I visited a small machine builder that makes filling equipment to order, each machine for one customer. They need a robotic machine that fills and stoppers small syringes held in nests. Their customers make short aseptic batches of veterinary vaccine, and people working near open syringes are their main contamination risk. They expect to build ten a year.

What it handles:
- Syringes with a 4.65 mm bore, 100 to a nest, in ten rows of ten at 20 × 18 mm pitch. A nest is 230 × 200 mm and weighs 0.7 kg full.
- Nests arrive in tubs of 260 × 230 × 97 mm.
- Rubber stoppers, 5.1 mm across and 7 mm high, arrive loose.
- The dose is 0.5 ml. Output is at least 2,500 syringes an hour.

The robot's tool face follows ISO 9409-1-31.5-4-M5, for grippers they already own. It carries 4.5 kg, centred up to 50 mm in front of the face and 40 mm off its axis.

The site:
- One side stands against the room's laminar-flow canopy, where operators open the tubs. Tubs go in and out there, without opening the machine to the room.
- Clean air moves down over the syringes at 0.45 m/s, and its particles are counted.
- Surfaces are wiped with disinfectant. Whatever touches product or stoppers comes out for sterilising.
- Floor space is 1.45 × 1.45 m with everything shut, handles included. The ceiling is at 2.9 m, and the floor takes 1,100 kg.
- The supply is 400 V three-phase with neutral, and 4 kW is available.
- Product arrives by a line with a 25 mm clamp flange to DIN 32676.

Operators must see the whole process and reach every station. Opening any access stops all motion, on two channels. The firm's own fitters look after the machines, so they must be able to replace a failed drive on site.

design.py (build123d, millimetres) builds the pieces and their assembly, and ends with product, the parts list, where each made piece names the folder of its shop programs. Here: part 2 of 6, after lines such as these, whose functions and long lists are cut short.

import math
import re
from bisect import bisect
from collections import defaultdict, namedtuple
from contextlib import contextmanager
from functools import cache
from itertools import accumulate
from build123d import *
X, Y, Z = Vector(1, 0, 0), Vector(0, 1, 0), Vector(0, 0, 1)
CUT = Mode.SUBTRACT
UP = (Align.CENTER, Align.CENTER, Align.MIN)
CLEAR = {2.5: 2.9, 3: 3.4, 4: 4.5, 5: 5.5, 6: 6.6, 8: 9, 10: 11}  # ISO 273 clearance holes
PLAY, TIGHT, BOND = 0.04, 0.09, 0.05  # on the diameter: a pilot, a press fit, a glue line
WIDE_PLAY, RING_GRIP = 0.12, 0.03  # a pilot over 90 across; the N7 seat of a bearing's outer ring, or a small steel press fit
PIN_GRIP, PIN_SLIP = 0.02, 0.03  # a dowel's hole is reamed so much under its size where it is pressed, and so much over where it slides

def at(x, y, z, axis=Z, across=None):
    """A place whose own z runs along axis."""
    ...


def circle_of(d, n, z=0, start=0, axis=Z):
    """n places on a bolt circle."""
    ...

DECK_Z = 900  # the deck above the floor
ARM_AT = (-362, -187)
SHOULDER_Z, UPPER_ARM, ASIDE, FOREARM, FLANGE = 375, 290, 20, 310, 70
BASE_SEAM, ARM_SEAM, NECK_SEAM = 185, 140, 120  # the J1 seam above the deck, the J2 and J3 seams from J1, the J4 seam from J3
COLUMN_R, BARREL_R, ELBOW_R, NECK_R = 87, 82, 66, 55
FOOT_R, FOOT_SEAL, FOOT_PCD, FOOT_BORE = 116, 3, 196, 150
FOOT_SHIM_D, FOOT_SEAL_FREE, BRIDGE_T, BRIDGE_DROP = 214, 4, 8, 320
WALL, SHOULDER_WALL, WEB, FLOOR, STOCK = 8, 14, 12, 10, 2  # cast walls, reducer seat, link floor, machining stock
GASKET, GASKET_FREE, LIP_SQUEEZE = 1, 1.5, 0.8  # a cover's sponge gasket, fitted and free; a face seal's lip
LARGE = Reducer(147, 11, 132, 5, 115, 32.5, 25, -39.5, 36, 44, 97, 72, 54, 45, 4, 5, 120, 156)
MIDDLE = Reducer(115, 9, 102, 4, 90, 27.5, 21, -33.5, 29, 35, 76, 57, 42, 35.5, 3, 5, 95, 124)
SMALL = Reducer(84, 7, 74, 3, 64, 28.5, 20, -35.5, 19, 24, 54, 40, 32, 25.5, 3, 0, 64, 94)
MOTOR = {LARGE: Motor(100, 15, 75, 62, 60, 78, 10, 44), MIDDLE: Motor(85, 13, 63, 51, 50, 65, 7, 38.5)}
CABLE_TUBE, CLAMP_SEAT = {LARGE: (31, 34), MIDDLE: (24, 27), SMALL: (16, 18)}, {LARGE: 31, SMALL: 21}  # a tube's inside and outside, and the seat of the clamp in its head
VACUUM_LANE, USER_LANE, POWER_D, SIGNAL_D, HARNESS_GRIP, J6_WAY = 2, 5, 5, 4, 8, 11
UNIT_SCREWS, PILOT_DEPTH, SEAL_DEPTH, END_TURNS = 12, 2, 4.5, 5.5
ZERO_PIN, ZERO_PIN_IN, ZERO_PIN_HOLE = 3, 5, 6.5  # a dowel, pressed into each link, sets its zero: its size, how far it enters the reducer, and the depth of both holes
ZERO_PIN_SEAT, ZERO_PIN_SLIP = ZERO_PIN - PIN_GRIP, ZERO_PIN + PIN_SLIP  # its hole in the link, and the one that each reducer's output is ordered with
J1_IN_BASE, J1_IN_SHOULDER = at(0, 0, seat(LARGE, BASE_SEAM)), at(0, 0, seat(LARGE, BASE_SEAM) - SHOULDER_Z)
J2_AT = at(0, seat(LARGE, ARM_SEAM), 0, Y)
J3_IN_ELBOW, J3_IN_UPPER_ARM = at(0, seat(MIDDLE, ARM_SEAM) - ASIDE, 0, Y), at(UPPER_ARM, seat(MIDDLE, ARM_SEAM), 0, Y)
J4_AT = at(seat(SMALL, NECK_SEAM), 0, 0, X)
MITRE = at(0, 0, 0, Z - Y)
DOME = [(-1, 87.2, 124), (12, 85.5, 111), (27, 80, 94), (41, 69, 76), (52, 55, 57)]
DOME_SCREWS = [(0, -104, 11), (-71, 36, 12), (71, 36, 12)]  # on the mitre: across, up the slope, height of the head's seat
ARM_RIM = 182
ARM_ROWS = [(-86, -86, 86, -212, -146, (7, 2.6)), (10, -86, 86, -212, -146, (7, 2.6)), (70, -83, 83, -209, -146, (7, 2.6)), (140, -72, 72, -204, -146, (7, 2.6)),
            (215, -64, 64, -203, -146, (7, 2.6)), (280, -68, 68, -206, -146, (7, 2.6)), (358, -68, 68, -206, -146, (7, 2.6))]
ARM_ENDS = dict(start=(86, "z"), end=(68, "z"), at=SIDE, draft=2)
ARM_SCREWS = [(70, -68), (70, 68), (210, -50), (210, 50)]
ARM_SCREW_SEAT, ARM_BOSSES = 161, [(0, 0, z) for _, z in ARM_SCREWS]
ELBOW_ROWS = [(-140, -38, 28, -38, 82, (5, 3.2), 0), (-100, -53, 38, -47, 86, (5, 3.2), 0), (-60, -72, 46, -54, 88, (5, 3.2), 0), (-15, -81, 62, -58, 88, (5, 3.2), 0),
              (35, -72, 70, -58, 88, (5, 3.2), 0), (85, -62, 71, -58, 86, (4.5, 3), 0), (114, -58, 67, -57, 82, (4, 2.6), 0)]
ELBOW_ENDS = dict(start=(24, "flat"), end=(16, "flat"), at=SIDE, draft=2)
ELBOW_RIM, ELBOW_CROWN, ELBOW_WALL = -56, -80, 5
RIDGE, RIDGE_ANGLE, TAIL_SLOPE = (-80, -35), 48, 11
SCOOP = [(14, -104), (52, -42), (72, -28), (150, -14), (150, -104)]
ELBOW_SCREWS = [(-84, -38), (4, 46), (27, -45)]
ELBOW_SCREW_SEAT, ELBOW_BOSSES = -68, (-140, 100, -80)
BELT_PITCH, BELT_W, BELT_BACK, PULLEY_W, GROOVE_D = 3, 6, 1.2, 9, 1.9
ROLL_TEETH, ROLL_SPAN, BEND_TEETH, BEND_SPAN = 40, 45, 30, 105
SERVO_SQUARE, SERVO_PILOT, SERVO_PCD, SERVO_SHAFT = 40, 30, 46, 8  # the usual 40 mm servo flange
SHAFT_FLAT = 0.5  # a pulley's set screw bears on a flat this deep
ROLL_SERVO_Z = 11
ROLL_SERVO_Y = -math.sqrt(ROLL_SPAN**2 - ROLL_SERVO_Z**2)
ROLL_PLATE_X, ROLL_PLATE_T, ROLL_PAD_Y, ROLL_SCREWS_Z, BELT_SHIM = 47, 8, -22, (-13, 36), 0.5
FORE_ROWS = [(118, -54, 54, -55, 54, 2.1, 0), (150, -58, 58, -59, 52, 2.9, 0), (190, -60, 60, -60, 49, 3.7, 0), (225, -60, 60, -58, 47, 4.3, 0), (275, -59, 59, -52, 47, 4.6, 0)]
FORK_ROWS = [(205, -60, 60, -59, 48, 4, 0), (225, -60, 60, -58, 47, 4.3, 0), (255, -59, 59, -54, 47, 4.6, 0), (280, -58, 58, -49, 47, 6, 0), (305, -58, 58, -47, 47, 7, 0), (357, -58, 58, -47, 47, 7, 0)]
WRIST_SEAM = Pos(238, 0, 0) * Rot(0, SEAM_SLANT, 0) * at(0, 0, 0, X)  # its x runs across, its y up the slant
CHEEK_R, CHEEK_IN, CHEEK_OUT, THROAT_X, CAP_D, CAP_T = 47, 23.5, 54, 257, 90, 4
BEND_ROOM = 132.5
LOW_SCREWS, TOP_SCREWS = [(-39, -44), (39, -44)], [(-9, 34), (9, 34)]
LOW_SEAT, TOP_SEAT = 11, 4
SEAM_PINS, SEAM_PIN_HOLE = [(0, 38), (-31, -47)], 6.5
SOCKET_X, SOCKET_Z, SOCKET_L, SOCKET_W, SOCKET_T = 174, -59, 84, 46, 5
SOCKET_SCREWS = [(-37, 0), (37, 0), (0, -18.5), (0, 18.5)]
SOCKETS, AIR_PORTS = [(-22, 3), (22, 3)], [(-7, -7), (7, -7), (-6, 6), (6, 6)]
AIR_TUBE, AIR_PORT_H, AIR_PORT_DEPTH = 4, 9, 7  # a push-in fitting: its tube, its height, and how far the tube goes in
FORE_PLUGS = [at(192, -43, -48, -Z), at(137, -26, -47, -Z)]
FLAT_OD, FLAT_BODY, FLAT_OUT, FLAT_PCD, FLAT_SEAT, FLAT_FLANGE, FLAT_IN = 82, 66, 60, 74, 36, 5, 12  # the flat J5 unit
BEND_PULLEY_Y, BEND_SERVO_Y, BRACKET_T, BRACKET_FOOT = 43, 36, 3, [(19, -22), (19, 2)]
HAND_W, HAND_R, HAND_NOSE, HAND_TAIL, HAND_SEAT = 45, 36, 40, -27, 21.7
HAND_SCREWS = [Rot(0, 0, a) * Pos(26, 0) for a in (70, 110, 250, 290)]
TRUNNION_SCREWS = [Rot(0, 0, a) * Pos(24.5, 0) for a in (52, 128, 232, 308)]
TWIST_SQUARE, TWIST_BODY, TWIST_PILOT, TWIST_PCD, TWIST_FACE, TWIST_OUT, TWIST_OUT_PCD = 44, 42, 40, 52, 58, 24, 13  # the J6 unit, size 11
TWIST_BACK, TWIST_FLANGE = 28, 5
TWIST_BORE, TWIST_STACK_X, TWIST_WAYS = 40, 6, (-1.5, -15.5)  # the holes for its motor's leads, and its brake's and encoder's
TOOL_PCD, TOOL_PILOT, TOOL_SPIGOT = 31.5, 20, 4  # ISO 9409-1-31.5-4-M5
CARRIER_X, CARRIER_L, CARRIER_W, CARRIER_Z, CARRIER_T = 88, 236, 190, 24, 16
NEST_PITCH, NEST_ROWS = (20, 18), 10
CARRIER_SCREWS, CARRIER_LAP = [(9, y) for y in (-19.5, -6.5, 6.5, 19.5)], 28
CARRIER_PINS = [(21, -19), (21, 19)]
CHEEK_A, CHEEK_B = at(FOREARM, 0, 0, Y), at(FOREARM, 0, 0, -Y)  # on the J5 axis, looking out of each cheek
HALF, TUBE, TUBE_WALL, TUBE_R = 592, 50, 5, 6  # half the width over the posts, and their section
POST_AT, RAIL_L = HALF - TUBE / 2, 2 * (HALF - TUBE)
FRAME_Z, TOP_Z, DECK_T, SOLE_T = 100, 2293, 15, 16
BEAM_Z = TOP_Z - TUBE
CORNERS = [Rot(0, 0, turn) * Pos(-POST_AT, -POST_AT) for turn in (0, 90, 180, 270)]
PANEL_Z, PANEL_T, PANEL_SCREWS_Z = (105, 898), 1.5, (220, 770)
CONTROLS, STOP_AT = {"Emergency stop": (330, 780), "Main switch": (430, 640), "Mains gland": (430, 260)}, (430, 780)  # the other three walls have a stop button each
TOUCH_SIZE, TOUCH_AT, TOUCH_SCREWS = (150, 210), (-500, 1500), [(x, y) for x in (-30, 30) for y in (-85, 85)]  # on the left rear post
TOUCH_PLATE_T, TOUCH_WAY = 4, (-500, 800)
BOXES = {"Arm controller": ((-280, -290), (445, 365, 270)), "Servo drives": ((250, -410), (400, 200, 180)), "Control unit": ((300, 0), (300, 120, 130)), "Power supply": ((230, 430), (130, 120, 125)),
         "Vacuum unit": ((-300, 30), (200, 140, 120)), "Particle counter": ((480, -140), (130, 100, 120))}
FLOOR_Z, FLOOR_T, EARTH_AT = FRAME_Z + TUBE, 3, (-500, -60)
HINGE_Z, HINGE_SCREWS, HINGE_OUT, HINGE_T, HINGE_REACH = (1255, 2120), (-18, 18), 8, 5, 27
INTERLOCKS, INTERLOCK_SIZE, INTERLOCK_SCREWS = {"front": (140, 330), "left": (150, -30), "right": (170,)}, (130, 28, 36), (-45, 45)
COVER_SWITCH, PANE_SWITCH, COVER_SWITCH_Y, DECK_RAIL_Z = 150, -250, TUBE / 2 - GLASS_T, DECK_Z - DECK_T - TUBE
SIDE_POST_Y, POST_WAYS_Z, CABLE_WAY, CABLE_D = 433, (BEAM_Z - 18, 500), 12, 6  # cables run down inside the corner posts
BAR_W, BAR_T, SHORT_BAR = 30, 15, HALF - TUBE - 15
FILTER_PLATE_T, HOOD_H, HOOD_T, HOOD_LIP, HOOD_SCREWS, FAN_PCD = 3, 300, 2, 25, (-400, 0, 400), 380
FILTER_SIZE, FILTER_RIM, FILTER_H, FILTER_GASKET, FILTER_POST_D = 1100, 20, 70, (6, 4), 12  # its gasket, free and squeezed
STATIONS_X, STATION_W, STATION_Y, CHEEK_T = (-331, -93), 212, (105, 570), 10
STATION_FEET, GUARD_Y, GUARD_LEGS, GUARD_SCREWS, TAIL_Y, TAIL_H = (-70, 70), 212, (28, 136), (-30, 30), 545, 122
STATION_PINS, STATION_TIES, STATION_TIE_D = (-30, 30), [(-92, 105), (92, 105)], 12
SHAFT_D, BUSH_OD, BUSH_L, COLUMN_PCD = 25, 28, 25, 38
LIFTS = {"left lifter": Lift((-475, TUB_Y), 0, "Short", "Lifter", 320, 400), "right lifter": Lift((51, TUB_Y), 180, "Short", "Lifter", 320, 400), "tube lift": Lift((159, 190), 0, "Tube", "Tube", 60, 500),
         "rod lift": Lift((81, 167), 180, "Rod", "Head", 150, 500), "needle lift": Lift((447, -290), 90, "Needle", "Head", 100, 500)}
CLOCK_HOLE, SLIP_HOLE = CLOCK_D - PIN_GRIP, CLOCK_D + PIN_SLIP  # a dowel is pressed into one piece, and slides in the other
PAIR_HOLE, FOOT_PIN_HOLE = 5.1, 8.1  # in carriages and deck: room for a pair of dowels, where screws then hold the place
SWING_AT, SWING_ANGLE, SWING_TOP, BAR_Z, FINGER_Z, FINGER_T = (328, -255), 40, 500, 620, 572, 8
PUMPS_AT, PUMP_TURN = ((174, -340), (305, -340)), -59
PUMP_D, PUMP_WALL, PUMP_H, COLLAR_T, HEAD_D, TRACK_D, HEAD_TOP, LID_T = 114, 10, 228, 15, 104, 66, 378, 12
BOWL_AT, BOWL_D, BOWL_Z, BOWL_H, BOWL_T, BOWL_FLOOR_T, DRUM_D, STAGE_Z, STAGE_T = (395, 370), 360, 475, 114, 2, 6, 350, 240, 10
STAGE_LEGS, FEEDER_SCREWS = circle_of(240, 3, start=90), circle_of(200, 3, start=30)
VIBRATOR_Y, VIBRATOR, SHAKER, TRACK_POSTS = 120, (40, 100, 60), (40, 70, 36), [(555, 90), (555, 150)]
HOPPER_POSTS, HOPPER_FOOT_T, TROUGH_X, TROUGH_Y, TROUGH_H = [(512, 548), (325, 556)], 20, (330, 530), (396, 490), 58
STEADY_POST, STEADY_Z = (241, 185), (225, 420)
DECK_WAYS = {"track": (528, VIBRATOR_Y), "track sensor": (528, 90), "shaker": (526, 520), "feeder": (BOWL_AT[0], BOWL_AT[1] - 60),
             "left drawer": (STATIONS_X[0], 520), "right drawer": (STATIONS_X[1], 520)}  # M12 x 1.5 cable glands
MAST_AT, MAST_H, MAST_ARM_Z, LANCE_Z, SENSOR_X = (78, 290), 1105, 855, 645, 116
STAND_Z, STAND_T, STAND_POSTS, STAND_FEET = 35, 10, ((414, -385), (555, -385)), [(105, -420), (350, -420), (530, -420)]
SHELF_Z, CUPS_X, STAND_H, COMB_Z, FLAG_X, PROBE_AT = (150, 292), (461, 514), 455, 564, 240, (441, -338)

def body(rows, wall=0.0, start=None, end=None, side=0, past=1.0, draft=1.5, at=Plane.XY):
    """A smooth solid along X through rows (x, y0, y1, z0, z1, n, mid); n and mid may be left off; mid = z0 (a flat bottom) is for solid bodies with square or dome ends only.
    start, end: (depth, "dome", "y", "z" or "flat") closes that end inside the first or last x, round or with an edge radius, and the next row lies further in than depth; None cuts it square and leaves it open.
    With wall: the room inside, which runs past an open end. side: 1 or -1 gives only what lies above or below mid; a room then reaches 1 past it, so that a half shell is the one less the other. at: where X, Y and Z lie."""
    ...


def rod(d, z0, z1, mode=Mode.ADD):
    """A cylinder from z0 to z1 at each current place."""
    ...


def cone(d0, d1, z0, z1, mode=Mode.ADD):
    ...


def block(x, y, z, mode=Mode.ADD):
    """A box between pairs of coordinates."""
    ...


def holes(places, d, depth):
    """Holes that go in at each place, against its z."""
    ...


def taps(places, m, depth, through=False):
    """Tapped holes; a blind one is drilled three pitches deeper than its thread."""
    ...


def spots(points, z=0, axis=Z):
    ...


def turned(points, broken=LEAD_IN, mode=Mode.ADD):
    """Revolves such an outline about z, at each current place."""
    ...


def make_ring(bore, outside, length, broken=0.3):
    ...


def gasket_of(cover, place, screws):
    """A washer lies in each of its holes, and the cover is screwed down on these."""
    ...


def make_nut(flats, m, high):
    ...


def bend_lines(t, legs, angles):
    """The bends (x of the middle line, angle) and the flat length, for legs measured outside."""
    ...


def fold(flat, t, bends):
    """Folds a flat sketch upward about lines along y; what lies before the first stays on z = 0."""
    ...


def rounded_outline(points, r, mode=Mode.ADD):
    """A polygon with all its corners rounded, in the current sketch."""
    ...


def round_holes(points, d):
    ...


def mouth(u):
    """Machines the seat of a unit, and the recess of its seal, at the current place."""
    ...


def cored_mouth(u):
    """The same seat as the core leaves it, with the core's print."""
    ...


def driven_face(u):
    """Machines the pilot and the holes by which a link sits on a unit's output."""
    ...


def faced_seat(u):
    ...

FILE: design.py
# ---------------------------------------------------------------- the arm's castings: a skin, less a core, then machined


def base_skin(stock=0):
    top, under = BASE_SEAM - 0.5 + stock, FOOT_SEAL - stock
    with BuildPart() as skin:
        with BuildSketch(Plane.XZ) as outline:
            Polygon((0, under), (FOOT_R, under), (FOOT_R - 0.6, 27), (99, 35), (92, 162), (COLUMN_R + 0.4, 165), (COLUMN_R, BASE_SEAM + STOCK), (0, BASE_SEAM + STOCK), align=None)
            fillet([v for v in outline.vertices() if 20 < v.Y < 30], 12)
            fillet([v for v in outline.vertices() if 30 < v.Y < 40], 6)
            fillet([v for v in outline.vertices() if 160 < v.Y < 163], 4)
            fillet([v for v in outline.vertices() if 164.5 < v.Y < 166], 2.5)
        revolve(axis=Axis.Z)
        if not stock:
            rod(3 * FOOT_R, top, top + 10, CUT)
    return skin.part


def base_core():
    under = J1_IN_BASE.position.Z - LARGE.pad - WEB
    with BuildPart() as core:
        turned([(0, -25), (FOOT_BORE, -25), (FOOT_BORE, 26), (FOOT_BORE - 2, under - 4), (FOOT_BORE - 10, under), (0, under)], 0)
        with Locations(J1_IN_BASE):
            cored_mouth(LARGE)
    return core.part


def make_base():
    with BuildPart() as base:
        add(base_skin())
        add(base_core(), mode=CUT)
        with Locations(J1_IN_BASE):
            mouth(LARGE)
        taps(circle_of(FOOT_PCD, 4, FOOT_SEAL, 45, -Z), 10, 18)
        holes(circle_of(FOOT_PCD, 2, FOOT_SEAL, 0, -Z), 8, 12)  # dowels
    return base.part


def make_foot_shim():
    """The base is bolted down on this, metal to metal; the seal round it is squeezed to the same height."""
    with BuildPart() as shim:
        rod(FOOT_SHIM_D, 0, FOOT_SEAL)
        rod(FOOT_BORE, 0, FOOT_SEAL, CUT)
        holes(circle_of(FOOT_PCD, 4, FOOT_SEAL, 45), CLEAR[10], FOOT_SEAL)
        holes(circle_of(FOOT_PCD, 2, FOOT_SEAL), 8.5, FOOT_SEAL)
    return shim.part


def make_foot_seal():
    return make_ring(FOOT_SHIM_D + 2, 2 * FOOT_R - 2, FOOT_SEAL_FREE, 0)


def make_harness_bridge():
    """Hangs on two posts under the arm, and holds the harness still: J1 twists it over half a metre."""
    with BuildPart() as bridge:
        with BuildSketch():
            SlotCenterToCenter(FOOT_PCD, 48)
            Circle(CLAMP_SEAT[LARGE] / 2, mode=CUT)
            round_holes(circle_of(FOOT_PCD, 2), CLEAR[8])
        extrude(amount=BRIDGE_T)
    return bridge.part


def mitred(r, end_r, bottom, end):
    """The column and the barrel, which meet on the plane y + z = 0."""
    with BuildPart() as column:
        rod(2 * r, bottom, 2 * r)
        split(bisect_by=Plane((0, 0, 0), z_dir=Y + Z), keep=Keep.BOTTOM)
    with BuildPart() as barrel:
        with Locations(at(0, 0, 0, Y, Z)):
            rod(2 * r, -2 * r, min(end, 100))
            if end > 100:
                cone(2 * r, 2 * end_r, 100, end)
        split(bisect_by=Plane((0, 0, 0), z_dir=Y + Z), keep=Keep.TOP)
    return column.part + barrel.part


def shoulder_skin(stock=0):
    bottom = BASE_SEAM + 0.5 - SHOULDER_Z
    with BuildPart() as skin:
        add(mitred(COLUMN_R, BARREL_R - stock / 8, bottom - stock, ARM_SEAM - 0.5 + stock))
        split(bisect_by=Plane(MITRE).offset(stock - 0.25), keep=Keep.BOTTOM)
        with BuildSketch(Plane.YZ.offset(-COLUMN_R + 10)):  # the lug that J1 is zeroed by
            with Locations((0, bottom + 20)):
                RectangleRounded(60, 28, 6)
        with BuildSketch(Plane.YZ.offset(-COLUMN_R - 8)):
            with Locations((0, bottom + 15)):
                RectangleRounded(44, 12, 4)
        loft()
    return skin.part


def shoulder_core():
    floor = J1_IN_SHOULDER.position.Z + LARGE.out + FLOOR + STOCK
    with BuildPart() as room:
        add(mitred(COLUMN_R - SHOULDER_WALL, 0, floor, J2_AT.position.Y - LARGE.pad - WEB - 0.5))
        split(bisect_by=Plane(MITRE).offset(-WEB), keep=Keep.BOTTOM)
        with BuildSketch(Plane(MITRE).offset(-WEB - 4)):  # the opening under the dome
            Ellipse(COLUMN_R - 11, 106)
        extrude(amount=WEB + 30)
        for x, y, _ in DOME_SCREWS:
            with BuildSketch(Plane(MITRE).offset(-20)):
                with Locations(Pos(x, y) * Rot(0, 0, math.degrees(math.atan2(y * (x == 0), x))) * Pos(20, 0)):
                    SlotOverall(56, 16)
            extrude(amount=50, mode=CUT)
        with Locations(J2_AT):
            cored_mouth(LARGE)
        rod(LARGE.shaft + 3 - 2 * STOCK, floor - STOCK - FLOOR - 30, floor + 1)
    return room.part


def make_shoulder():
    with BuildPart() as shoulder:
        add(shoulder_skin())
        add(shoulder_core(), mode=CUT)
        with Locations(J1_IN_SHOULDER):
            driven_face(LARGE)
            faced_seat(LARGE)
        with Locations(J2_AT):
            mouth(LARGE)
        taps([MITRE * Pos(x, y, -0.25) for x, y, _ in DOME_SCREWS], 5, 11)
    return shoulder.part


def dome(rows):
    return Solid.make_loft([Wire([Edge.make_ellipse(along, across, Plane((0, 0, z), x_dir=Y, z_dir=Z))]) for z, across, along in rows])


def dome_core():
    with BuildPart() as room:
        add(dome([(-2, 80.5, 115), (10, 80, 104), (24, 75, 89), (37, 65, 72), (47, 52, 54)]))
        with Locations(*[(x, y, 0) for x, y, _ in DOME_SCREWS]):
            cone(22, 26, -3, 50, CUT)
    return room.part


DOME_SEATS = [Pos(x, y, high) * Rot(0, 0, math.degrees(math.atan2(y * (x == 0), x))) for x, y, high in DOME_SCREWS]


@cache
def make_shoulder_cover():
    with BuildPart() as cover:
        add(dome(DOME))
        add(dome_core(), mode=CUT)
        block((-150, 150), (-150, 150), (-10, GASKET - 0.25), CUT)
        with BuildSketch(*DOME_SEATS):
            SlotCenterPoint((15, 0), (0, 0), 12)
        extrude(amount=45, mode=CUT)
        holes(DOME_SEATS, CLEAR[5], 15)
    return cover.part


def make_shoulder_gasket():
    return gasket_of(make_shoulder_cover(), Pos(0, 0, GASKET - 0.25), DOME_SEATS)


def arm_half(side, wall=0):
    """The upper arm's body (side 1) or its cover (side -1), with stock on the rim."""
    rim = ARM_RIM + STOCK if side > 0 else ARM_RIM + GASKET - STOCK
    return body([(*row, -rim) for row in ARM_ROWS], wall, side=side, **ARM_ENDS)


def bosses(places, ways, d, high):
    """Keeps a core off the screw bosses, each of which runs its way into the wall."""
    for place, way in zip(places, ways):
        ends = []
        for z in (0, high):
            with BuildSketch(Plane(place.position, x_dir=way, z_dir=Plane(place).z_dir).offset(z)) as end:
                SlotCenterPoint((d, 0), (0, 0), d + 0.06 * z)
            ends.append(end.sketch.face())
        loft(ends, mode=CUT)


def arm_screws(y, axis):
    return [at(x, y, z, axis) for x, z in ARM_SCREWS]


def upper_arm_core():
    floor = ARM_SEAM + 0.5 + PILOT_DEPTH + FLOOR
    with BuildPart() as room:
        add(arm_half(1, WALL))
        block((-100, 400), (floor - 20, floor + 1.6), (-100, 100), CUT)
        bosses(arm_screws(ARM_RIM + 6, -Y), ARM_BOSSES, 22, 56)
    return room.part


def upper_arm_skin():
    with BuildPart() as arm:
        add(arm_half(1))
        for x, r in ((0, BARREL_R), (UPPER_ARM, ELBOW_R - 1.5)):
            with Locations(at(x, 0, 0, Y)):
                cone(2 * r - 2, 2 * r + 1, ARM_SEAM + 0.5 - STOCK, ARM_RIM - 10)
    return arm.part


def make_upper_arm():
    with BuildPart() as arm:
        add(upper_arm_skin())
        add(upper_arm_core(), mode=CUT)
        block((-100, 400), (ARM_RIM, ARM_RIM + 10), (-100, 100), CUT)
        block((-100, 400), (ARM_SEAM - 10, ARM_SEAM + 0.5), (-100, 100), CUT)
        for place, u in ((J2_AT, LARGE), (J3_IN_UPPER_ARM, MIDDLE)):
            with Locations(place):
                driven_face(u)
                rod(u.out_pcd + 14, u.out + FLOOR, u.out + FLOOR + STOCK, CUT)
        holes(arm_screws(ARM_SCREW_SEAT - 25, -Y), 12, 25)
        holes(arm_screws(ARM_RIM, Y), CLEAR[5], ARM_RIM - ARM_SCREW_SEAT)
    return arm.part


def arm_cover_core():
    with BuildPart() as room:
        add(arm_half(-1, WALL - 1))
        bosses(arm_screws(ARM_RIM - 6, Y), ARM_BOSSES, 22, 56)
    return room.part


@cache
def make_upper_arm_cover():
    with BuildPart() as cover:
        add(arm_half(-1))
        add(arm_cover_core(), mode=CUT)
        block((-100, 400), (ARM_RIM - 10, ARM_RIM + GASKET), (-100, 100), CUT)
        taps(arm_screws(ARM_RIM + GASKET, -Y), 5, 9.5)
    return cover.part


ARM_GASKET_AT = at(0, ARM_RIM + GASKET, 0, -Y)


def make_upper_arm_gasket():
    return gasket_of(make_upper_arm_cover(), ARM_GASKET_AT, arm_screws(ARM_RIM, Y))


@cache
def elbow_body(wall=0):
    with BuildPart() as shape:
        add(body(ELBOW_ROWS, wall, **ELBOW_ENDS))
        for x, way in ((ELBOW_ROWS[0][0], -1), (ELBOW_ROWS[-1][0], 1)):  # draft on the flat ends
            for lean in (-0.02, 0.02):
                split(bisect_by=Plane((x - way * (wall + 0.1), 0, 0), z_dir=(way, lean, 0)), keep=Keep.BOTTOM)
    return shape.part


def elbow_screws(y, axis=-Y):
    return [at(x, y, z, axis) for x, z in ELBOW_SCREWS]


def scoop(grown, y0, y1, flare=0):
    """What the cover leaves free over the neck, from y0 out to y1."""
    outlines = [Wire.make_polygon([(x - 0.7 * g, y, z + g) for x, z in SCOOP]) for y, g in ((y0, grown), (y1, grown + flare))]
    return Solid.make_loft(outlines, ruled=True)


def elbow_skin(stock=0):
    with BuildPart() as skin:
        add(elbow_body())
        block((-200, 200), (ELBOW_RIM - stock, -120), (-120, 120), CUT)
        with Locations(at(0, 0, 0, Y)):
            cone(2 * ELBOW_R + 5, 2 * ELBOW_R - 1 - stock / 20, 1, ARM_SEAM - ASIDE - 0.5 + stock)
        with Locations(at(0, 0, 0, X, Z)):
            rod(2 * NECK_R, 88, NECK_SEAM - 0.5 + stock)
    return skin.part


def elbow_core():
    with BuildPart() as room:
        add(elbow_body(ELBOW_WALL))
        block((J4_AT.position.X - WEB, 200), (-120, 120), (-120, 120), CUT)
        with Locations(at(0, 0, 0, Y)):
            cone(2 * ELBOW_R - 10, 2 * ELBOW_R - 13, 6, J3_IN_ELBOW.position.Y - MIDDLE.pad - WEB)
        add(scoop(12, ELBOW_RIM + 5, -120), mode=CUT)
        for (x, z), way in zip(ELBOW_SCREWS, ELBOW_BOSSES):
            with BuildSketch(Plane.XZ.offset(-ELBOW_RIM - 19)):
                with Locations(Pos(x, z) * Rot(0, 0, way) * Pos(20, 0)):
                    SlotOverall(56, 16)
            extrude(amount=60, mode=CUT)
        for z, way in zip(ROLL_SCREWS_Z, (-1, 1)):  # pads for the J4 servo's plate
            block((ROLL_PLATE_X - 2, ROLL_PLATE_X + ROLL_PLATE_T + 2), (ROLL_PAD_Y - STOCK, ROLL_PAD_Y + 12), (z - 6 * way, z + 70 * way), CUT)
        with Locations(J3_IN_ELBOW):
            cored_mouth(MIDDLE)
        with Locations(J4_AT):
            cored_mouth(SMALL)
    return room.part


def roll_pad_taps():
    return [at(ROLL_PLATE_X + ROLL_PLATE_T / 2, ROLL_PAD_Y, z, -Y) for z in ROLL_SCREWS_Z]


def make_elbow():
    with BuildPart() as elbow:
        add(elbow_skin())
        add(elbow_core(), mode=CUT)
        with Locations(J3_IN_ELBOW):
            mouth(MIDDLE)
        with Locations(J4_AT):
            mouth(SMALL)
        taps(elbow_screws(ELBOW_RIM), 5, 11)
        holes([place * Pos(0, 0, 4) for place in roll_pad_taps()], 18, 4)
        taps(roll_pad_taps(), 4, 12, through=True)
    return elbow.part


def crowned(wall):
    """The elbow's body under the cover's crown and tail facet."""
    crown = ELBOW_CROWN + wall
    with BuildPart() as shape:
        add(elbow_body(wall))
        block((-200, 200), (crown, -120), (-120, 120), CUT)
        with Locations(Pos(RIDGE[0], crown, RIDGE[1]) * Rot(0, -RIDGE_ANGLE, 0) * Rot(-TAIL_SLOPE, 0, 0)):
            block((-200, 200), (-60, 0), (-30, 200), CUT)
    return shape.part


CAST_RIM = ELBOW_RIM - GASKET + STOCK  # of the elbow's cover


def elbow_cover_core():
    with BuildPart() as room:
        add(crowned(ELBOW_WALL - 0.5))
        block((-200, 200), (CAST_RIM + 1, 120), (-120, 120), CUT)
        add(scoop(5, CAST_RIM + 2, ELBOW_CROWN - 2, 8), mode=CUT)
        bosses(elbow_screws(CAST_RIM + 2), [(math.cos(math.radians(a)), 0, math.sin(math.radians(a))) for a in ELBOW_BOSSES], 20, 32)
    return room.part


def elbow_cover_skin():
    with BuildPart() as cover:
        add(crowned(0))
        block((-200, 200), (CAST_RIM, 120), (-120, 120), CUT)
        add(scoop(0, CAST_RIM + 2, ELBOW_CROWN - 2, 8), mode=CUT)
    return cover.part


@cache
def make_elbow_cover():
    with BuildPart() as cover:
        add(elbow_cover_skin())
        add(elbow_cover_core(), mode=CUT)
        block((-200, 200), (ELBOW_RIM - GASKET, 0), (-120, 120), CUT)
        holes(elbow_screws(ELBOW_SCREW_SEAT - 20), 12, 20)
        holes(elbow_screws(ELBOW_SCREW_SEAT), CLEAR[5], 20)
    return cover.part


ELBOW_GASKET_AT = at(0, ELBOW_RIM - GASKET, 0, Y)


def make_elbow_gasket():
    return gasket_of(make_elbow_cover(), ELBOW_GASKET_AT, elbow_screws(ELBOW_RIM))


SOCKET_AT = at(SOCKET_X, 0, SOCKET_Z, -Z)


def forearm_skin():
    with BuildPart() as skin:
        add(body(FORE_ROWS, draft=2))
        for high, grown in ((-15, 18), (SOCKET_T + 1, 9)):  # the raised rim round the socket plate
            with BuildSketch(Plane(SOCKET_AT).offset(high)):
                SlotOverall(SOCKET_L + grown, SOCKET_W + 2 * grown - 6)
        loft()
    return skin.part


def forearm_core():
    floor = J4_AT.position.X + SMALL.out + FLOOR + STOCK
    with BuildPart() as room:
        add(body(FORE_ROWS, 5, draft=2))
        block((100, floor), (-80, 80), (-80, 80), CUT)
        with Locations(WRIST_SEAM):  # lugs for the wrist's screws
            for x, y in LOW_SCREWS:
                block((math.copysign(abs(x) - 12, x), 2 * x), (y + 7, 2 * y), (-16, 80), CUT)
            block((-16, 16), (TOP_SCREWS[0][1] - 5, 80), (-16, 80), CUT)
        with Locations(SOCKET_AT):
            block((-SOCKET_L / 2 - 3, SOCKET_L), (-SOCKET_W / 2 - 3, SOCKET_W / 2 + 3), (-11, 20), CUT)
        with Locations(*FORE_PLUGS):
            rod(14, -8, 20, CUT)
        with Locations(J4_AT):
            rod(SMALL.shaft + 3 - 2 * STOCK, -8, SMALL.out + FLOOR + STOCK + 1)
    return room.part


def make_forearm():
    with BuildPart() as forearm:
        add(forearm_skin())
        add(forearm_core(), mode=CUT)
        block((100, NECK_SEAM + 0.5), (-80, 80), (-80, 80), CUT)
        split(bisect_by=Plane(WRIST_SEAM), keep=Keep.BOTTOM)
        with Locations(J4_AT):
            driven_face(SMALL)
            faced_seat(SMALL)
        with BuildSketch(Plane(SOCKET_AT)):
            SlotOverall(SOCKET_L + 1, SOCKET_W + 1)
        extrude(amount=10, mode=CUT)
        with BuildSketch(Plane(SOCKET_AT)):
            RectangleRounded(64, 28, 8)
        extrude(amount=-12, mode=CUT)
        taps([SOCKET_AT * p for p in spots(SOCKET_SCREWS)], 3, 6.5)
        taps([WRIST_SEAM * p for p in spots(LOW_SCREWS)], 5, 10.5)
        taps([WRIST_SEAM * p for p in spots(TOP_SCREWS)], 4, 9.5)
        holes([WRIST_SEAM * p for p in spots(SEAM_PINS)], ZERO_PIN - PIN_GRIP, SEAM_PIN_HOLE)
        holes([p * Pos(0, 0, 20) for p in FORE_PLUGS], 8, 20)
        taps(FORE_PLUGS, 4, 9, through=True)
    return forearm.part


def fork_skin():
    return body(FORK_ROWS, end=(CHEEK_R, "y"), draft=2)

def fork_core():
    with BuildPart() as room:
        with BuildSketch():  # the throat
            with Locations((THROAT_X + 60, 0)):
                RectangleRounded(120, 2 * CHEEK_IN, 11)
        extrude(amount=70, both=True)
        with Locations(at(FOREARM, 0, 0, Y) * Rot(0, 0, BEND_ROOM) * at(0, 0, 0, X)):  # room for the flange at full bend
            rod(2 * CHEEK_IN - 2, 20, 100)
        with Locations(CHEEK_A):
            rod(FLAT_BODY - 2 * STOCK, -80, 80)
    return room.part


LOW_SEATS = [WRIST_SEAM * Pos(x, y, LOW_SEAT) * Rot(0, 0, math.copysign(20, x) - 90) for x, y in LOW_SCREWS]
BELT_WAY, BELT_WAY_L = at(215, BEND_PULLEY_Y + PULLEY_W / 2 - 0.5, 0, -X), 63


def make_wrist_fork():
    race = MOTOR[LARGE]
    with BuildPart() as fork:
        add(fork_skin())
        add(fork_core(), mode=CUT)
        split(bisect_by=Plane(WRIST_SEAM), keep=Keep.TOP)
        with Locations(CHEEK_A, CHEEK_B):
            rod(CAP_D + 1, CHEEK_OUT, 70, CUT)
        with Locations(CHEEK_A):
            rod(FLAT_OD + 0.5, FLAT_SEAT, 70, CUT)
            rod(FLAT_BODY, CHEEK_IN - 1, 70, CUT)
            taps(circle_of(FLAT_PCD, 8, FLAT_SEAT), 3, 7)
        with Locations(CHEEK_B):
            rod(FLAT_OD + 0.5, CHEEK_IN + 2.5 + race.race_w, 70, CUT)
            rod(race.race_od - RING_GRIP, CHEEK_IN + 2.5, 70, CUT)
            rod(race.race_od - 5, CHEEK_IN - 1, 70, CUT)
        with BuildSketch(BELT_WAY):
            RectangleRounded(11, 38, 5.2)
        extrude(amount=-BELT_WAY_L, mode=CUT)
        holes([at(215, -45, 0, -X)], J6_WAY, 60)  # the way of J6's two cables
        with BuildSketch(*LOW_SEATS):
            SlotCenterPoint((15, 0), (0, 0), 10)
        extrude(amount=50, mode=CUT)
        holes(LOW_SEATS, CLEAR[5], LOW_SEAT)
        holes([WRIST_SEAM * p for p in spots(TOP_SCREWS, TOP_SEAT + 50)], 8, 50)
        holes([WRIST_SEAM * p for p in spots(TOP_SCREWS, TOP_SEAT)], CLEAR[4], TOP_SEAT)
        taps([WRIST_SEAM * p for p in spots(BRACKET_FOOT, 0, -Z)], 4, 7)
        holes([WRIST_SEAM * p for p in spots(SEAM_PINS, 0, -Z)], ZERO_PIN + PIN_SLIP, SEAM_PIN_HOLE)
    return fork.part


# ---------------------------------------------------------------- belt drives of J4 and J5


def tip_d(teeth):
    return teeth * BELT_PITCH / math.pi - 0.76


def pulley_blank(teeth, bore, land=1):
    """land: the thickness of its two flanges."""
    tip = tip_d(teeth)
    with BuildSketch(Plane.XY.offset(land)) as toothed:
        Circle(tip / 2)
        with PolarLocations(tip / 2 - 0.2, teeth):
            Circle(GROOVE_D / 2, mode=CUT)
    extrude(toothed.sketch, PULLEY_W - 2 * land)
    if land:
        rod(tip + 3.5, 0, land)
        rod(tip + 3.5, PULLEY_W - land, PULLEY_W)
    rod(bore, 0, PULLEY_W, CUT)


def pulley_tap(teeth):
    return at(tip_d(teeth) / 2, 0, PULLEY_W / 2, X)


def make_pulley(teeth, shaft):
    with BuildPart() as pulley:
        pulley_blank(teeth, shaft + 0.02)
        holes([pulley_tap(teeth)], 3, tip_d(teeth) / 2)
    return pulley.part


PULLEY_WELL = SMALL.in_pcd + 6  # for the heads of its screws


def make_hollow_pulley():
    with BuildPart() as pulley:
        pulley_blank(ROLL_TEETH, SMALL.bore, land=0)
        turned([(SMALL.in_d, PULLEY_W), (SMALL.in_d + 3, PULLEY_W), (SMALL.in_d + 3, PULLEY_W + 2), (SMALL.in_d, PULLEY_W + 2)], 0)
        rod(PULLEY_WELL, 0, 4, CUT)
        holes(circle_of(SMALL.in_pcd, 6, axis=-Z), CLEAR[3], PULLEY_W)
    return pulley.part


def make_belt(teeth, span):
    with BuildPart() as belt:
        with BuildSketch(Plane.XY.offset((PULLEY_W - BELT_W) / 2)):
            with Locations((span / 2, 0)):
                SlotCenterToCenter(span, tip_d(teeth) + 2 * BELT_BACK)
                SlotCenterToCenter(span, tip_d(teeth), mode=CUT)
        extrude(amount=BELT_W)
    return belt.part


SERVO_TAPS = circle_of(SERVO_PCD, 2, start=45)


def make_servo_case(length, square=SERVO_SQUARE, pilot=SERVO_PILOT, shaft=SERVO_SHAFT, places=SERVO_TAPS, m=4):
    """Motor, brake and encoder in one case; the flange's face lies on z = 0."""
    with BuildPart() as case:
        with BuildSketch() as flange:
            Rectangle(square, square)
            chamfer(flange.vertices(), 1.5)
        extrude(amount=-10)
        with BuildSketch() as stator:
            Rectangle(square - 1, square - 1)
            chamfer(stator.vertices(), square / 7)
        extrude(amount=18 - length)
        rod(square - 3, -length, 0)
        rod(pilot - PLAY, 0, 2.5)
        rod(shaft + 0.1, -20, 2.5, CUT)
        holes(places, m, 9)
    return case.part


def pulley_flat(d, end):
    block((d / 2 - SHAFT_FLAT, d), (-d, d), (end - PULLEY_W - 1, end), CUT)


def make_servo_shaft(length, d=SERVO_SHAFT, flat=False):
    with BuildPart() as shaft:
        turned([(0, -19.9), (d, -19.9), (d, length), (0, length)])
        if flat:
            pulley_flat(d, length)
    return shaft.part


ROLL_PLATE_TOP = 22  # from the servo's axis toward the cover


def make_roll_plate():
    """Carries the J4 servo; its x runs toward the cover. Shims under its foot set the belt's tension."""
    foot, screws = ROLL_SERVO_Y - ROLL_PAD_Y + BELT_SHIM, [ROLL_SERVO_Z - z for z in ROLL_SCREWS_Z]
    with BuildPart() as plate:
        block((foot, ROLL_PLATE_TOP), (min(screws) - 5, max(screws) + 5), (0, ROLL_PLATE_T))
        rod(SERVO_PILOT, 0, ROLL_PLATE_T, CUT)
        holes([p * Pos(0, 0, ROLL_PLATE_T) for p in SERVO_TAPS], 7.5, 4.5)
        holes([p * Pos(0, 0, ROLL_PLATE_T) for p in SERVO_TAPS], CLEAR[4], ROLL_PLATE_T)
        holes([at(ROLL_PLATE_TOP, y, ROLL_PLATE_T / 2, X) for y in screws], CLEAR[4], ROLL_PLATE_TOP - foot)
    return plate.part


BEND_SERVO = WRIST_SEAM.inverse() * Pos(FOREARM - BEND_SPAN, BEND_SERVO_Y, 0)  # on the seam: across, up the slant, behind it
BRACKET_LEGS, BRACKET_W = (27, 56), 46
BRACKET_BENDS, BRACKET_L = bend_lines(BRACKET_T, BRACKET_LEGS, [90])
BRACKET_AT = WRIST_SEAM * at(BEND_SERVO_Y + BRACKET_T - BRACKET_LEGS[0], BEND_SERVO.position.Y, 0, -Z)


def bend_bracket_flat():
    """The J5 servo slides in the slots to tighten its belt."""
    servo_x = BRACKET_L - BRACKET_LEGS[1] - BEND_SERVO.position.Z
    with BuildSketch() as flat:
        with Locations((BRACKET_L / 2, 0)):
            RectangleRounded(BRACKET_L, BRACKET_W, 3)
        round_holes([(BRACKET_AT.inverse() * WRIST_SEAM * Pos(x, y)).position for x, y in BRACKET_FOOT], CLEAR[4])
        with Locations((servo_x, 0)):
            SlotCenterToCenter(1.5, SERVO_PILOT + 0.4, mode=CUT)
            with PolarLocations(SERVO_PCD / 2, 2, 45, rotate=False):
                SlotCenterToCenter(1.5, CLEAR[4], mode=CUT)
    return flat.sketch


def make_bend_bracket():
    flat = bend_bracket_flat()
    with BuildPart() as bracket:
        fold(flat, BRACKET_T, BRACKET_BENDS)
    return bracket.part


# ---------------------------------------------------------------- wrist


def make_flat_housing():
    top = FLAT_SEAT + FLAT_FLANGE
    with BuildPart() as housing:
        turned([(FLAT_OUT + 1, CHEEK_IN + 0.5), (FLAT_BODY - PLAY, CHEEK_IN + 0.5), (FLAT_BODY - PLAY, FLAT_SEAT), (FLAT_OD, FLAT_SEAT), (FLAT_OD, top), (FLAT_IN + 0.2, top), (FLAT_IN + 0.2, 37.3),
                (44, 37.3), (44, 30.3), (FLAT_OUT + 1, 30.3)], 0.3)
        holes(circle_of(FLAT_PCD, 8, top), CLEAR[3], FLAT_FLANGE)
    return housing.part


FLAT_TAPS, FLAT_PIN = [p * at(0, 0, HAND_SEAT, -Z) for p in HAND_SCREWS], at(0, 26, HAND_SEAT, -Z)


def make_flat_output():
    with BuildPart() as output:
        turned([(20, HAND_SEAT), (FLAT_OUT - PLAY, HAND_SEAT), (FLAT_OUT - PLAY, 30), (20, 30)], 0.3)
        holes(FLAT_TAPS, 3, 6.5)
        holes([FLAT_PIN], ZERO_PIN_SLIP, ZERO_PIN_HOLE)
    return output.part


def make_flat_input():
    with BuildPart() as shaft:
        turned([(0, 30.6), (43, 30.6), (43, 37), (FLAT_IN, 37), (FLAT_IN, BEND_PULLEY_Y + PULLEY_W), (0, BEND_PULLEY_Y + PULLEY_W)])
        pulley_flat(FLAT_IN, BEND_PULLEY_Y + PULLEY_W)
    return shaft.part


TRUNNION_TOP = 37.2


def make_trunnion():
    """Pilot, seal land and journal in one. It has no shoulder, since the reducer alone locates the wrist body."""
    with BuildPart() as trunnion:
        turned([(36, HAND_SEAT), (FLAT_OUT - PLAY, HAND_SEAT), (FLAT_OUT - PLAY, TRUNNION_TOP), (36, TRUNNION_TOP)], 0.3)
        holes([p * Pos(0, 0, TRUNNION_TOP) for p in TRUNNION_SCREWS], CLEAR[3], 20)
    return trunnion.part


def make_cheek_cap():
    spigot = FLAT_OD + 0.5 + TIGHT
    with BuildPart() as cap:
        turned([(0, 0), (spigot - 5, 0), (spigot - 5, -3), (spigot, -3), (spigot, 0), (CAP_D, 0), (CAP_D, CAP_T - 1.2), (CAP_D - 2.4, CAP_T), (0, CAP_T)], 0.4)
        holes(circle_of(60, 2, CAP_T, 60), 3.5, 2)  # for the puller
    return cap.part


ALONG, SIDE_A, SIDE_B = at(0, 0, 0, X), at(0, 0, 0, Y), at(0, 0, 0, -Y)  # in the wrist body
TWIST_SCREWS = circle_of(TWIST_PCD, 4, HAND_NOSE, 45)
HAND_SCREW_SEAT = 11


def make_wrist_body():
    half, stack_end = HAND_W / 2, TWIST_STACK_X + 8
    with BuildPart() as hand:
        with BuildSketch(Plane.XZ):
            Circle(HAND_R)
            Polygon((15, -32), (HAND_NOSE, -half), (HAND_NOSE, half), (15, 32), align=None)
            with Locations((HAND_TAIL - 20, 0)):
                Rectangle(40, 100, mode=CUT)
        extrude(amount=half, both=True)
        with Locations(SIDE_A, SIDE_B):
            rod(FLAT_OUT, HAND_SEAT, half, CUT)
        with Locations(ALONG):
            rod(TWIST_BORE + BOND, HAND_TAIL, stack_end, CUT)
            rod(TWIST_BORE - 2.6, stack_end, HAND_NOSE, CUT)
            rod(TWIST_PILOT, TWIST_BACK - 0.5, HAND_NOSE, CUT)
            taps(TWIST_SCREWS, 3, 8)
        with Locations(SIDE_A):
            holes(FLAT_TAPS_FROM_BEHIND, 6, half + HAND_SCREW_SEAT)
            holes(FLAT_TAPS_FROM_BEHIND, CLEAR[3], HAND_W)
            holes([Pos(FLAT_PIN.position)], ZERO_PIN_SEAT, ZERO_PIN_HOLE)
        with Locations(SIDE_B):
            taps([p * Pos(0, 0, HAND_SEAT) for p in TRUNNION_SCREWS], 3, 5.5)
            holes([Pos(x, 0, half) for x in TWIST_WAYS], 5.5, 5)
    return hand.part


FLAT_TAPS_FROM_BEHIND = [p * at(0, 0, -HAND_W / 2, -Z) for p in HAND_SCREWS]


def make_twist_housing():
    with BuildPart() as housing:
        with BuildSketch(Plane.XY.offset(HAND_NOSE)):
            RectangleRounded(TWIST_SQUARE, TWIST_SQUARE, 3)
            Circle(TWIST_OUT / 2, mode=CUT)
        extrude(amount=TWIST_FLANGE)
        turned([(6.2, TWIST_BACK), (TWIST_PILOT - PLAY, TWIST_BACK), (TWIST_PILOT - PLAY, HAND_NOSE), (TWIST_BODY, HAND_NOSE), (TWIST_BODY, TWIST_FACE - 2.5),
                (TWIST_OUT + 0.4, TWIST_FACE - 2.5), (TWIST_OUT + 0.4, 48), (6.2, 48)], 0.3)
        holes([p * Pos(0, 0, TWIST_FLANGE) for p in TWIST_SCREWS], CLEAR[3], TWIST_FLANGE)
    return housing.part


TWIST_TAPS, TWIST_PIN = circle_of(TWIST_OUT_PCD, 4, TWIST_FACE), Rot(0, 0, 45) * Pos(8, 0, TWIST_FACE)


def make_twist_output():
    with BuildPart() as output:
        turned([(0, 48.3), (TWIST_OUT - PLAY, 48.3), (TWIST_OUT - PLAY, TWIST_FACE), (0, TWIST_FACE)], 0.3)
        holes(TWIST_TAPS, 3, 6)
        holes([TWIST_PIN], ZERO_PIN_SLIP, ZERO_PIN_HOLE)
    return output.part


def make_twist_input():
    with BuildPart() as shaft:
        turned([(0, 10), (6, 10), (6, 48), (0, 48)])
    return shaft.part


def make_twist_stator():
    with BuildPart() as stator:
        turned([(25.5, 0), (27, 0), (27, -3.6), (36, -3.6), (36, 0), (TWIST_BORE, 0), (TWIST_BORE, 8), (36, 8), (36, 11.6), (27, 11.6), (27, 8), (25.5, 8)], 0.3)
    return stator.part


def make_twist_shaft():
    top = TWIST_STACK_X + 8
    with BuildPart() as shaft:
        turned([(0, -21), (8 - BOND, -21), (8 - BOND, -15), (9 - BOND, -15), (9 - BOND, -5), (17 - BOND, -5), (17 - BOND, top), (20, top), (20, top + 6), (0, top + 6)], 0.3)
        holes([Pos(0, 0, top + 6)], 6 + BOND, 11)
    return shaft.part


def make_twist_brake():
    with BuildPart() as brake:
        turned([(15, 0), (TWIST_BORE, 0), (TWIST_BORE, 10), (15, 10), (15, 8.7), (29, 8.7), (29, 6), (15, 6)], 0.3)
    return brake.part


def make_twist_brake_disc():
    with BuildPart() as disc:
        turned([(9, 1), (14, 1), (14, 6.1), (28, 6.1), (28, 8.6), (14, 8.6), (14, 10), (9, 10)], 0.3)
    return disc.part


def make_twist_reader():
    with BuildPart() as reader:
        turned([(0, 0), (TWIST_BORE, 0), (TWIST_BORE, 8), (25, 8), (25, 2.5), (0, 2.5)], 0.3)
    return reader.part


def make_tail_plug():
    with BuildPart() as plug:
        turned([(0, -1.5), (TWIST_BORE + 3, -1.5), (TWIST_BORE + 3, 0), (TWIST_BORE + BOND + TIGHT, 0), (TWIST_BORE + BOND + TIGHT, 3), (0, 3)], 0.4)
    return plug.part


TOOL_TAPS, TOOL_DOWEL, FLANGE_WEB = circle_of(TOOL_PCD, 4, FLANGE, 45), Pos(TOOL_PCD / 2, 0, FLANGE), 3.5


def make_tool_flange():
    """ISO 9409-1-31.5-4-M5."""
    back, web = TWIST_FACE - 1.5, TWIST_FACE + FLANGE_WEB
    with BuildPart() as flange:
        turned([(0, TWIST_FACE), (TWIST_OUT, TWIST_FACE), (TWIST_OUT, back), (40, back), (40, FLANGE), (TOOL_PILOT, FLANGE), (TOOL_PILOT, web), (0, web)], 0.4)
        holes([p * Pos(0, 0, FLANGE_WEB) for p in TWIST_TAPS], CLEAR[3], FLANGE_WEB)
        holes([TWIST_PIN * Pos(0, 0, FLANGE_WEB)], ZERO_PIN_SEAT, FLANGE_WEB)
        taps(TOOL_TAPS, 5, FLANGE - back, through=True)
        holes([TOOL_DOWEL], 5, FLANGE - back)
    return flange.part


def make_carrier_bracket():
    with BuildPart() as bracket:
        block((FLANGE, FLANGE + 10), (-25, 25), (-22, CARRIER_Z))
        block((FLANGE, CARRIER_X + CARRIER_LAP), (-25, 25), (CARRIER_Z - 8, CARRIER_Z))
        with Locations(ALONG):
            rod(TOOL_PILOT - PLAY, FLANGE - TOOL_SPIGOT, FLANGE)
            holes([p * Pos(0, 0, 10) for p in TOOL_TAPS], CLEAR[5], 10)
            holes([TOOL_DOWEL * Pos(0, 0, 10)], SLIP_HOLE, 10)
        taps([Pos(CARRIER_X + x, y, CARRIER_Z) for x, y in CARRIER_SCREWS], 5, 8, through=True)
        holes([Pos(CARRIER_X + x, y, CARRIER_Z) for x, y in CARRIER_PINS], CLOCK_HOLE, 8)
    return bracket.part


NEST_CENTRE = CARRIER_L - 20 - NEST_PITCH[0] * (NEST_ROWS - 1) / 2


def make_carrier():
    """Each hole centres one of the nest's chimneys."""
    with BuildPart() as carrier:
        with BuildSketch():
            with Locations((CARRIER_L / 2, 0)):
                RectangleRounded(CARRIER_L, CARRIER_W, 8)
            with Locations((NEST_CENTRE, 0)):
                with GridLocations(*NEST_PITCH, NEST_ROWS, NEST_ROWS):
                    Circle(7, mode=CUT)
        extrude(amount=CARRIER_T)
        holes(spots(CARRIER_SCREWS, CARRIER_T), 9.5, 6)
        holes(spots(CARRIER_SCREWS, CARRIER_T), CLEAR[5], CARRIER_T)
        holes(spots(CARRIER_PINS, CARRIER_T), SLIP_HOLE, CARRIER_T)
    return carrier.part


def make_socket_plate():
    with BuildPart() as plate:
        with BuildSketch():
            SlotOverall(SOCKET_L, SOCKET_W)
            round_holes(SOCKET_SCREWS, CLEAR[3])
        extrude(amount=SOCKET_T)
        holes(spots(SOCKETS, SOCKET_T), 12, SOCKET_T)  # M12 x 1
        taps(spots(AIR_PORTS, SOCKET_T), 5, SOCKET_T, through=True)
    return plate.part


def make_socket():
    with BuildPart() as socket:
        turned([(0, -9), (12, -9), (12, 0), (19, 0), (19, 3), (15, 3), (15, 5), (18, 5), (18, 13), (11, 13), (11, 11), (0, 11)], 0.4)
    return socket.part


def make_air_port():
    floor = AIR_PORT_H - AIR_PORT_DEPTH
    with BuildPart() as port:
        turned([(2.5, -4), (5, -4), (5, 0), (9.5, 0), (9.5, 6), (7, 6), (7, 7), (9, 7), (9, AIR_PORT_H), (AIR_TUBE, AIR_PORT_H), (AIR_TUBE, floor), (2.5, floor)], 0.3)
    return port.part


def make_port_plug():
    """Shuts an air port that no tool uses, so that the forearm stays closed"""
    with BuildPart() as plug:
        turned([(0, -AIR_PORT_DEPTH), (AIR_TUBE, -AIR_PORT_DEPTH), (AIR_TUBE, 0.5), (6, 0.5), (6, 2.5), (0, 2.5)], 0.3)
    return plug.part


# ---------------------------------------------------------------- frame, cabinet and air unit


def square_tube(length):
    with BuildSketch() as section:
        RectangleRounded(TUBE, TUBE, TUBE_R)
        RectangleRounded(TUBE - 2 * TUBE_WALL, TUBE - 2 * TUBE_WALL, TUBE_R - TUBE_WALL, mode=CUT)
    extrude(section.sketch, length)


HINGE_HOLES_Z = [z + dz for z in HINGE_Z for dz in HINGE_SCREWS]
POST_WAYS = [at(*(way * TUBE / 2 + Z * (z - FRAME_Z)), way) for z in POST_WAYS_Z for way in (X, Y)]


def make_corner_post():
    with BuildPart() as post:
        square_tube(TOP_Z - FRAME_Z)
        for z in (*PANEL_SCREWS_Z, *HINGE_HOLES_Z):
            taps([at(-TUBE / 2, 0, z - FRAME_Z, -X), at(0, -TUBE / 2, z - FRAME_Z, -Y)], 5, TUBE_WALL + 1, through=True)
        holes(POST_WAYS, CABLE_WAY, TUBE_WALL + 1)
    return post.part


def make_grommet(bore=CABLE_D, grip=0.9):
    with BuildPart() as grommet:
        turned([(bore, -5), (CABLE_WAY + grip, -5), (CABLE_WAY + grip, 0), (17, 0), (17, 2), (bore, 2)], 0.4)
    return grommet.part


def make_gland():
    with BuildPart() as gland:
        add(make_nut(15, 12, 3.5))
        turned([(CABLE_D, -8), (12, -8), (12, 5.5), (16.7, 5.5), (16.7, 16), (15.9, 17), (12, 22), (CABLE_D, 22)], 0)
    return gland.part


def make_pump_gland():
    with BuildPart() as gland:
        add(make_nut(19, 15, 3.5))
        turned([(7, -8), (16, -8), (16, 0), (15.2, 0), (15.2, 5.5), (21.2, 5.5), (21.2, 19), (20.1, 20), (15.2, 25), (7, 25)], 0)
    return gland.part


def make_side_post():
    with BuildPart() as post:
        square_tube(BEAM_Z - DECK_Z)
        taps([at(-TUBE / 2, 0, z - DECK_Z, -X) for z in HINGE_HOLES_Z], 5, TUBE_WALL + 1, through=True)
    return post.part


def make_rail(interlocks=(), covers=()):
    """Its z runs along the wall, its y up."""
    with BuildPart() as rail:
        square_tube(RAIL_L)
        switches = [(0, s) for s in interlocks] + [(COVER_SWITCH_Y - TUBE / 2, s) for s in covers]
        if switches:
            taps([at(x, -TUBE / 2, RAIL_L / 2 + s + ds, -Y) for x, s in switches for ds in INTERLOCK_SCREWS], 5, TUBE_WALL + 1, through=True)
    return rail.part


def make_sole():
    with BuildPart() as sole:
        with BuildSketch():
            RectangleRounded(TUBE, TUBE, TUBE_R)
        extrude(amount=SOLE_T)
        taps([Pos(0, 0, SOLE_T)], 16, SOLE_T, through=True)
    return sole.part


def make_levelling_foot():
    with BuildPart() as foot:
        turned([(0, 0), (50, 0), (50, 8), (28, 22), (24, 22), (24, 34), (16, 34), (16, FRAME_Z + 20), (0, FRAME_Z + 20)])
    return foot.part


def between_posts():
    Rectangle(2 * HALF, 2 * HALF)
    with Locations(*CORNERS):
        Rectangle(TUBE + 1, TUBE + 1, mode=CUT)


def lift_place(lift):
    return Pos(*lift.at) * Rot(0, 0, lift.turn)


COLUMN_SCREWS = circle_of(COLUMN_PCD, 3, start=60)
PUMP_SCREWS = circle_of(PUMP_D - PUMP_WALL, 3, start=60)
PUMPS = [Pos(*xy) * Rot(0, 0, PUMP_TURN) for xy in PUMPS_AT]
STATION_SCREWS = [Pos(x + dx, STATION_Y[0] + CHEEK_T / 2) for x in STATIONS_X for dx in STATION_FEET]
STATION_DOWELS = [Pos(x + dx, STATION_Y[1] + CHEEK_T / 2) for x in STATIONS_X for dx in STATION_PINS]  # a station's rear cheek is pinned, its front cheek screwed down
HARNESS_POSTS = circle_of(FOOT_PCD, 2, start=90)
DECK_POSTS = [*[Pos(*BOWL_AT) * p for p in STAGE_LEGS], *spots([*HOPPER_POSTS, *TRACK_POSTS, STEADY_POST])]
MAST_SCREWS = [Pos(*MAST_AT) * p for p in circle_of(46, 3, start=90)]


def make_deck():
    """Its holes lie under what stands on it."""
    columns = [*[lift_place(lift) for lift in LIFTS.values()], Pos(*SWING_AT)]
    with BuildPart() as deck:
        with BuildSketch():
            between_posts()
            round_holes([ARM_AT], 130)
            round_holes(columns, BUSH_OD + 1)
            round_holes(PUMPS, 16)  # M16 x 1.5 cable glands
            round_holes([MAST_AT], 18)
            round_holes([PROBE_AT], 16.2)
            round_holes(DECK_WAYS.values(), 12)
            round_holes([Pos(*ARM_AT) * p for p in circle_of(FOOT_PCD, 4, start=45)], CLEAR[10])
            round_holes([Pos(*ARM_AT) * p for p in circle_of(FOOT_PCD, 2)], FOOT_PIN_HOLE)
            round_holes([c * p for c in columns for p in COLUMN_SCREWS] + [c * p for c in PUMPS for p in PUMP_SCREWS] + STATION_SCREWS + MAST_SCREWS, CLEAR[5])
            round_holes(STAND_FEET, CLEAR[6])
        extrude(amount=DECK_T)
        taps(each(Pos(), DECK_POSTS, DECK_T) + each(Pos(*ARM_AT), HARNESS_POSTS, DECK_T), 8, DECK_T, through=True)
        holes(each(Pos(), STATION_DOWELS, DECK_T), PAIR_HOLE, 10)
    return deck.part


def box_screws(size):
    return [(x * (size[0] / 2 - 20), y * (size[1] / 2 - 20)) for x, y in ((-1, -1), (1, 1))]


def make_cabinet_floor():
    with BuildPart() as floor:
        with BuildSketch():
            between_posts()
            round_holes([(x + dx, y + dy) for (x, y), size in BOXES.values() for dx, dy in box_screws(size)], CLEAR[5])
            round_holes([EARTH_AT], CLEAR[6])
            with Locations((-280, 250)):  # cooling air
                with GridLocations(220, 20, 2, 10):
                    SlotOverall(200, 8, mode=CUT)
        extrude(amount=FLOOR_T)
    return floor.part


def make_earth_lug():
    with BuildPart() as lug:
        with BuildSketch():
            Circle(6)
            with Locations((10, 0)):
                Rectangle(20, 6)
            Circle(3.2, mode=CUT)
        extrude(amount=1)
        with Locations(at(0, 0, 3, X)):
            rod(6.4, 12, 22)
    return lug.part


def make_box(size):
    """A unit in the cabinet, with its row of plugs on top."""
    with BuildPart() as unit:
        Box(*size, align=UP)
        with Locations((0, 0, size[2])):
            with GridLocations(size[0] / 5, 0, 4, 1):
                Box(size[0] / 7, 30, 12, align=UP)
        holes(spots(box_screws(size), 0, -Z), 5, 10)
    return unit.part


def make_cabinet_panel(controls=False):
    with BuildPart() as panel:
        with BuildSketch():
            with Locations((0, sum(PANEL_Z) / 2)):
                RectangleRounded(2 * HALF, PANEL_Z[1] - PANEL_Z[0], 3)
            round_holes([(s, z) for s in (-POST_AT, POST_AT) for z in PANEL_SCREWS_Z], CLEAR[5])
            round_holes(CONTROLS.values() if controls else [STOP_AT], 22.3)  # IEC 60947-5-1 mounting hole
            if controls:
                round_holes([TOUCH_WAY], CABLE_WAY)
                with Locations((-280, 780)):  # warm air leaves here
                    with GridLocations(220, 20, 2, 10):
                        SlotOverall(200, 8, mode=CUT)
        extrude(amount=PANEL_T)
    return panel.part


def make_control(kind):
    """What stands in a 22 mm hole of the panel, whose face lies on z = 0."""
    front = {"Emergency stop": [(30, 0), (30, 8), (18, 8), (18, 18), (40, 18), (40, 27), (28, 32), (0, 33)], "Main switch": [(60, 0), (60, 6), (44, 6), (44, 12), (0, 12)],
             "Mains gland": [(29, 0), (29, 6), (24, 6), (24, 9), (28, 9), (28, 22), (20, 28), (13, 28)]}[kind]
    with BuildPart() as control:
        turned([(front[-1][0], -34), (21, -34), (21, -14), (22, -14), (22, 0), *front])
        if kind == "Main switch":
            block((-6, 6), (-22, 22), (12, 30))
    return control.part


def make_touch_panel():
    with BuildPart() as panel:
        with BuildSketch():
            RectangleRounded(*TOUCH_SIZE, 6)
        extrude(amount=22)
        block((-55, 55), (-85, 85), (21, 22), CUT)
        holes(spots(TOUCH_SCREWS, 0, -Z), 4, 9)
    return panel.part


TOUCH_PLATE_SCREWS = [(-POST_AT, z) for z in HINGE_HOLES_Z[:2]]


def make_panel_plate():
    """Holds the touch panel at eye height, beside the left doors."""
    (s, z), (wide, high) = TOUCH_AT, TOUCH_SIZE
    with BuildPart() as plate:
        with BuildSketch():
            left, right, foot = -POST_AT - 19, -POST_AT + 19, HINGE_HOLES_Z[0] - 15
            rounded_outline([(left, foot), (right, foot), (right, z - high / 2), (s + wide / 2, z - high / 2), (s + wide / 2, z + high / 2), (left, z + high / 2)], 6)
            round_holes(TOUCH_PLATE_SCREWS, CLEAR[5])
            round_holes([(s + x, z + y) for x, y in TOUCH_SCREWS], CLEAR[4])
        extrude(amount=TOUCH_PLATE_T)
    return plate.part


def make_flat_bar(length, clips=()):
    """Its z runs along it, its y through its thickness."""
    with BuildPart() as bar:
        block((-BAR_W / 2, BAR_W / 2), (0, BAR_T), (0, length))
        if clips:
            taps([at(0, 0, z, -Y) for z in clips], 5, 8)
    return bar.part


def make_clip():
    with BuildPart() as clip:
        with BuildSketch():
            RectangleRounded(24, BAR_W + 26, 3)
            Circle(CLEAR[5] / 2, mode=CUT)
        extrude(amount=3)
    return clip.part


def make_diffuser():
    side = SHORT_BAR - 1
    with BuildPart() as diffuser:
        Box(side, side, BAR_T, align=UP)
        block((12 - side / 2, side / 2 - 12), (12 - side / 2, side / 2 - 12), (1, BAR_T), CUT)
    return diffuser.part


def make_filter_plate():
    with BuildPart() as plate:
        with BuildSketch():
            RectangleRounded(2 * HALF, 2 * HALF, 3)
            with GridLocations(SHORT_BAR + BAR_W, SHORT_BAR + BAR_W, 2, 2):
                RectangleRounded(SHORT_BAR - 30, SHORT_BAR - 30, 10, mode=CUT)
            round_holes([(-POST_AT, POST_AT), (POST_AT, POST_AT)], CABLE_WAY)  # the cables of the fan and of the lid's switch
        extrude(amount=FILTER_PLATE_T)
    return plate.part

def make_filter():
    half = FILTER_SIZE / 2 - FILTER_RIM
    with BuildPart() as pack:
        Box(FILTER_SIZE, FILTER_SIZE, FILTER_H, align=UP)
        block((-half, half), (-half, half), (FILTER_H - 6, FILTER_H), CUT)
    return pack.part


def make_filter_gasket():
    with BuildPart() as gasket:
        with BuildSketch():
            Rectangle(FILTER_SIZE, FILTER_SIZE)
            Rectangle(FILTER_SIZE - 2 * FILTER_RIM, FILTER_SIZE - 2 * FILTER_RIM, mode=CUT)
        extrude(amount=FILTER_GASKET[0])
    return gasket.part


FILTER_POST_L = FILTER_H + FILTER_GASKET[1]
